**Product:** a removable, unheated shelf for our 50-litre bench vacuum drying oven.

**Who and why**
- Laboratories dry glassware, powders and wafers in carriers, on two or three levels.
- There is no air to carry heat under vacuum. The shelf must pass heat by contact and radiation.

**Volume**
- 2,000 a year, including spares.

**Fits into**
- Chamber 415 mm wide and 370 mm deep, back wall to door.
- Two fixed wall slides, full depth, with faces rising outward at 45°. Their bearing lines are 397 mm apart.

**Targets**
- Carries 10 kg (100 N), spread evenly, with under 3 mm of sag.
- No permanent bend after a full-load bake at 200 °C.
- Flat, usable area of at least 340 × 310 mm.
- Shelf mass 2.2 kg at most.
- Takes up no more than 50 mm of chamber height.
- Level within 1°, wherever the user pushes it.
- Never jams, even at 200 °C in a cold chamber. At least 5 mm clear of the door.

**Use**
- Goes in and out by hand, without tools, in gloves that must not snag.
- Dishes must not slip off behind the shelf, and must come out with it.
- Hangs in a wash bath on hooks up to 5 mm thick, and drains.

**Environment**
- 20 to 200 °C, down to 0.01 mbar.
- Nitrogen, water vapour, isopropanol and acetone.
- Nothing that traps gas, sheds or outgasses.

**Maker**
- A laboratory-equipment firm with sheet-metal, machining, welding and assembly shops, and outside suppliers for castings, mouldings, wire goods and surface treatment.

## Design

**What the oven leaves me to decide**

The whole shelf stands in vacuum, so it carries no pressure difference. The mechanical load is 100 N spread over the deck plus the shelf's own weight, about 20 N at 2 kg. Each slide therefore carries about 60 N. The slide faces slope at 45°, so without friction the force square to each face is 60 / cos 45°, or about 85 N.

Heat is the other load. It enters through the slides and by radiation from the walls, and there is no air to help. That argues against a wire or perforated shelf: every opening removes surface that could touch a dish or take up radiation. The deck will be solid.

**A flat plate, or a folded one**

The simplest shelf is a flat plate lying across the slides. In 1.52 mm steel, spanning 397 mm with free front and rear edges, it sags over 4 mm under the full load, against the 3 mm allowed. In 2 mm sheet it sags about 2 mm, but a plate of 397 × 360 mm then weighs 2.3 kg and is over the mass limit. A thickness of 1.8 mm would just scrape inside both limits. What rules the plate out is that it offers no grip, nothing to hold dishes back, and only a bare edge to rest on the slides.

A thin deck in a welded frame would be stiff enough. Its laps would trap gas, though, and leak it slowly at 0.01 mbar. Hemmed edges have the same fault.

So I fold all four edges of one sheet and leave the corners open. Each fold then does a job besides stiffening:

- The front edge turns down. Fingers hook behind it, and dishes can slide off the deck over a smooth front.
- The rear edge turns up. It meets the back wall first, keeps dishes from slipping off behind, and brings them along when the shelf is pulled out.
- The sides turn up and outward at 45°, so they lie face to face on the slides.

With its four edges held, the deck behaves as a plate rather than a strip. For 1.52 mm steel under about 840 Pa, the plate formula gives about 1.0 mm of sag in the middle and a stress near 15 MPa.

The front lip is 21 mm high outside and the rear stop 19 mm. As a beam across the shelf carrying a quarter of the load, either one sags only about 0.1 mm. Stiffness therefore doesn't set their height. The lip hangs 19.5 mm below the deck, which gives gloved fingertips something to pull on. The stop stands 17.5 mm above the deck.

**Steel or aluminium**

Aluminium is a serious rival. A 2.28 mm aluminium deck would conduct about 13 times as much heat along the sheet, and the shelf would be lighter. But work-hardened aluminium sheet softens over repeated bakes at 200 °C, and bare aluminium scratches under glass dishes and on the slides. I choose stainless steel with a 2B finish. It bears the solvents and the temperature without any coating. The price is a slow soak: at 16 W/(m K), the middle of the deck will lag behind its sides. The grade is duplex 2205, because the commoner 304 may yield at the corners in a hot bake, as the check below shows.

For thickness I take 1.52 mm. In 2 mm the folded shelf would weigh about 2.6 kg. In 1.2 mm the bending stress rises by (1.52 / 1.2)², or 1.6 times, and the corners have no room for that, as the check below shows.

**Width: between jamming and tilting**

Sloped supports don't centre the shelf. Friction leaves it where it was pushed, and one side then sits higher than the other. The tilt is the side play divided by the 397 mm between bearing lines, so 1° allows 6.9 mm of play. At the other end, a 411 mm shelf grows 1.0 mm between 20 and 200 °C (13.5 × 10⁻⁶ × 411 × 180), and I want ±1 mm of folding tolerance on the width.

The folds are 383 mm apart underneath and each side flange is 20 mm along the slope. That makes 383 + 2 × 20 × cos 45° = 411.3 mm over the tips, and leaves 3.7 mm of play. The slides bear at the middle of the slope.

I could move the folds outward so that the slides bear closer to them, which would ease the corners. With folds at 391 mm, however, the slope shrinks to about 14 mm. A hole in its middle would then come within about 4 mm of the fold, inside the opening of the bending die. Set clear of the die, it would keep only about 2 mm of metal outside it. The lip would also grow to 386 mm and pass within (397 − 386 − 3.7) / 2, or about 4 mm, of a bearing line, where it could foul the slide. So the folds stay at 383 mm.

The depth is 360 mm over lip and stop. With the stop against the back wall, 10 mm remains in front.

**Cut, then four bends**

At 2,000 a year, a press tool of this size isn't justified. A laser cuts the blank, about 421 × 393 mm, and a press brake makes the four bends. These two steps shape the details:

- The inside bend radius is two sheet thicknesses, 3.04 mm, on every fold, because duplex stretches less than 304 and could crack in a tighter bend. A punch with a 3 mm nose in a 12 mm die gives close to that, so the blank length comes out right.
- That die needs a flange of about 10 mm. All four flanges are well above it.
- The longest bend, 378 mm, takes about 1.42 × 800 MPa × 1.52² × 378 / 12 = 83 kN.
- Where two bends meet, the sheet would tear at a sharp corner. A relief of 0.8 mm radius is centred on each corner of the flat deck, and the flanges stop at its edge, 0.8 mm short of the corner.
- Each side flange has two 6 mm holes, 200 mm apart, so the shelf hangs steadily from two hooks. The holes are centred 8 mm from the tips. That puts their edges 9 mm from the fold, outside the die's 6 mm half-opening, so bending doesn't pull them oval.
- The free corners of all four flanges are rounded to 6 mm, for gloves and chamber walls.

The bending order matters. The lip comes first and the stop second, while the sides are still flat and the tools may overhang. The sides come last, with 345 mm tools that fit on the 351 mm of flat deck between the bends of lip and stop.

The burr is brushed off the flat blank, since the sheet is too large to tumble. After bending, the shelf is degreased, passivated, rinsed and dried, hanging by its own holes. The open corners let it drain.

Nothing is bought in and nothing is joined. The user lays the side flanges on the slides, lip down and toward the door, and pushes the shelf in until the stop meets the back wall. Its weight holds it there.

**Check against the brief**

- Sag under 3 mm: met. I estimate 1.2 mm in the middle with the give of the edges included, and slightly more when hot.
- No permanent bend at 200 °C: met by estimate in duplex 2205 for the load alone, but not yet shown with uneven heating. The hot load test must confirm it. This is the weak spot. The lip and stop pass their load to the slides through the corners. With bends of one thickness, I estimate a peak near 155 MPa at the very edge of the reliefs. The yield of 304 is 205 MPa cold but only about 145 MPa at 200 °C, so metal within about 1 mm of a relief might yield. Pushed against one wall, the shelf bears 2.6 mm further up one slope, and the peak there rises. Taken to grow with the distance from fold to bearing, it is 155 × 13.9 / 9.9, or about 220 MPa, for a shelf folded 1 mm narrow and pushed aside. The wider bends that duplex needs set the reliefs up to 1.5 mm further in. I allow a fifth more for that, which makes 220 × 1.2, or about 265 MPa. At 200 °C duplex 2205 yields at about 315 MPa. The 50 MPa between them has to cover the heat stress too, as the deck lags behind its sides. Fully restrained, a difference of 19 K would use it up (200,000 × 13.5 × 10⁻⁶ × 19 = 51 MPa). The stress at the reliefs must be worked out with that lag before release, and the corners reshaped if it passes yield.
- Usable area of 340 × 310 mm: met, with 379 × 351 mm flat.
- Mass of 2.2 kg: met, at about 2 kg.
- Height of 50 mm: met. The shelf is 38.5 mm high, and about 43 mm at its greatest tilt.
- Level within 1°: met. It tilts 0.5° against a wall, and 0.7° if it is folded 1 mm narrow.
- No jamming: met. The widest shelf at 200 °C in a cold chamber keeps 1.7 mm of play.
- Door clearance of 5 mm: met once the stop is against the back wall, with about 9 mm when hot. Left more than 4 mm short of the wall, the shelf misses it, and nothing in the model prevents that. It needs a catch at the slides, or the buyer's agreement that an instruction to push it home is enough.
- Dishes: met by the stop, 17.5 mm above the deck.
- Hanging: met, as 5 mm hooks have 1 mm to spare in the 6 mm holes.
- Gloves: the burr is brushed off and the corners are rounded to 6 mm, but only a trial with the oven gloves can show that nothing snags.
- Vacuum and solvents: met. The shelf is bare passivated steel with no laps or blind holes.

Warm-up time has no target, but it is what I gave up by choosing steel. The first trial bake should measure how far the middle of the deck lags.

design.py (build123d, millimetres) builds the pieces and their assembly, and ends with product, the parts list, where each made piece names the folder of its shop programs. Its other words: bodies: what moves as one, the first standing still; order: each copy with the way it comes from, and how far; stands: false if it is held, hung or bolted down; mounted: what a wall, door or bench holds; part_of: the larger machine; carries: the load of its use; yearly: how many are made in a year; spec: the ratings, loads, sizes and flows of such a product.

FILE: design.py
"""Vacuum oven shelf: one folded stainless sheet with a front lip, a rear stop and two sloped side flanges."""
from math import cos, radians, tan

from build123d import *


MATERIAL = "stainless steel 2205"  # duplex, 2B finish; 304 may yield at the corners at 200 °C
SHEET = 1.52
BEND_R = 2 * SHEET  # duplex could crack in a tighter bend
DECK_W = 383  # between the side folds, underneath; the flange tips stand under 2 from each chamber wall
DECK_D = 360  # over lip and stop
LIP_H = 21  # flange heights are outside sizes
STOP_H = 19
SIDE_H = 20  # along the slope
END_ANGLE = 90
SIDE_ANGLE = 45  # the slopes rest on the oven's slides, and its walls keep the shelf near the middle
CORNER_R = 6
HOLE_D = 6
HOLE_PITCH = 200
HOLE_EDGE = 8  # from the flange's tip; keeps the holes clear of the bending die
RELIEF_R = 0.8  # a sharp corner between two bends would tear


def setback(angle):
    """From a fold's outside corner to the start of its radius."""
    return (BEND_R + SHEET) * tan(radians(angle / 2))


# What stays flat of the deck and of each flange
FLAT_W = DECK_W - 2 * setback(SIDE_ANGLE)
FLAT_D = DECK_D - 2 * setback(END_ANGLE)
LIP_LEG = LIP_H - setback(END_ANGLE)
STOP_LEG = STOP_H - setback(END_ANGLE)
SIDE_LEG = SIDE_H - setback(SIDE_ANGLE)


def flange(edge, leg, angle, holes=False):
    """Bend and leg, folded up from a deck edge that lies along x."""
    length = edge - 2 * RELIEF_R
    hinge = Axis((0, 0, SHEET / 2 + BEND_R), (1, 0, 0))
    folded = Pos(hinge.position) * Rot(X=angle) * Pos(-hinge.position)
    with BuildPart() as part:
        with BuildSketch(Plane.XZ):
            Rectangle(length, SHEET)
        revolve(axis=hinge, revolution_arc=angle)
        with BuildSketch(folded) as outline:
            Rectangle(length, leg, align=(Align.CENTER, Align.MIN))
            fillet(outline.vertices().group_by(Axis.Y)[-1], CORNER_R)
            if holes:
                with Locations((0, leg - HOLE_EDGE)), GridLocations(HOLE_PITCH, 0, 2, 1):
                    Circle(HOLE_D / 2, mode=Mode.SUBTRACT)
        extrude(amount=SHEET / 2, both=True)
    return part.part


def make_shelf():
    """Origin in the middle of the deck, at half its thickness."""
    side = flange(FLAT_D, SIDE_LEG, SIDE_ANGLE, holes=True)
    stop = flange(FLAT_W, STOP_LEG, END_ANGLE)
    lip = flange(FLAT_W, LIP_LEG, END_ANGLE)
    with BuildPart() as shelf:
        # Solid deck, relieved at its corners
        with BuildSketch():
            Rectangle(FLAT_W, FLAT_D)
            with GridLocations(FLAT_W, FLAT_D, 2, 2):
                Circle(RELIEF_R, mode=Mode.SUBTRACT)
        extrude(amount=SHEET / 2, both=True)
        # Side flanges, up and outward
        with PolarLocations(FLAT_W / 2, 2):
            add(side, rotation=(0, 0, -90))
        # Rear stop, up
        with Locations((0, FLAT_D / 2)):
            add(stop)
        # Front lip, down
        with Locations((0, -FLAT_D / 2)):
            add(lip, rotation=(180, 0, 0))
    return shelf.part


if __name__ == "__main__":
    assembly = Compound(children=[
        Location((0, 0, LIP_H - SHEET / 2)) * make_shelf(),  # Shelf-1
    ])

product = {
    "name": "Vacuum oven shelf",
    "yearly": 2000,
    "part_of": "vacuum drying oven",
    "pieces": {"Shelf": {"folder": "shelf", "material": MATERIAL, "finish": "stainless steel"}},
    "bodies": {"shelf": ["Shelf-1"]},
    "order": [{"put": ["Shelf-1"]}],
    "stands": False,  # level only in the oven; on a bench it leans on its lip
    "mounted": ["Shelf-1"],  # not fastened: its side flanges rest on the oven's slides
    "carries": [{"on": ["Shelf-1"], "newtons": 100}],  # spread over the deck
    "spec": {
        "size": [round(DECK_W + 2 * SIDE_H * cos(radians(SIDE_ANGLE))), DECK_D, LIP_H + STOP_H - SHEET],
        "grams": 1950,
        "mates": [["Shelf-1", "oven slides"]],  # to the oven maker's own sizes
        "vacuum": ["Shelf-1"],
        "mbar": 0.01,
        "bake_c": 200,
        "range_c": [20, 200],
        "wetted": ["Shelf-1"],  # by vapour and spills; it holds and leads no fluid
        "meets": ["N2", "water vapour", "isopropanol", "acetone"],
    },
}
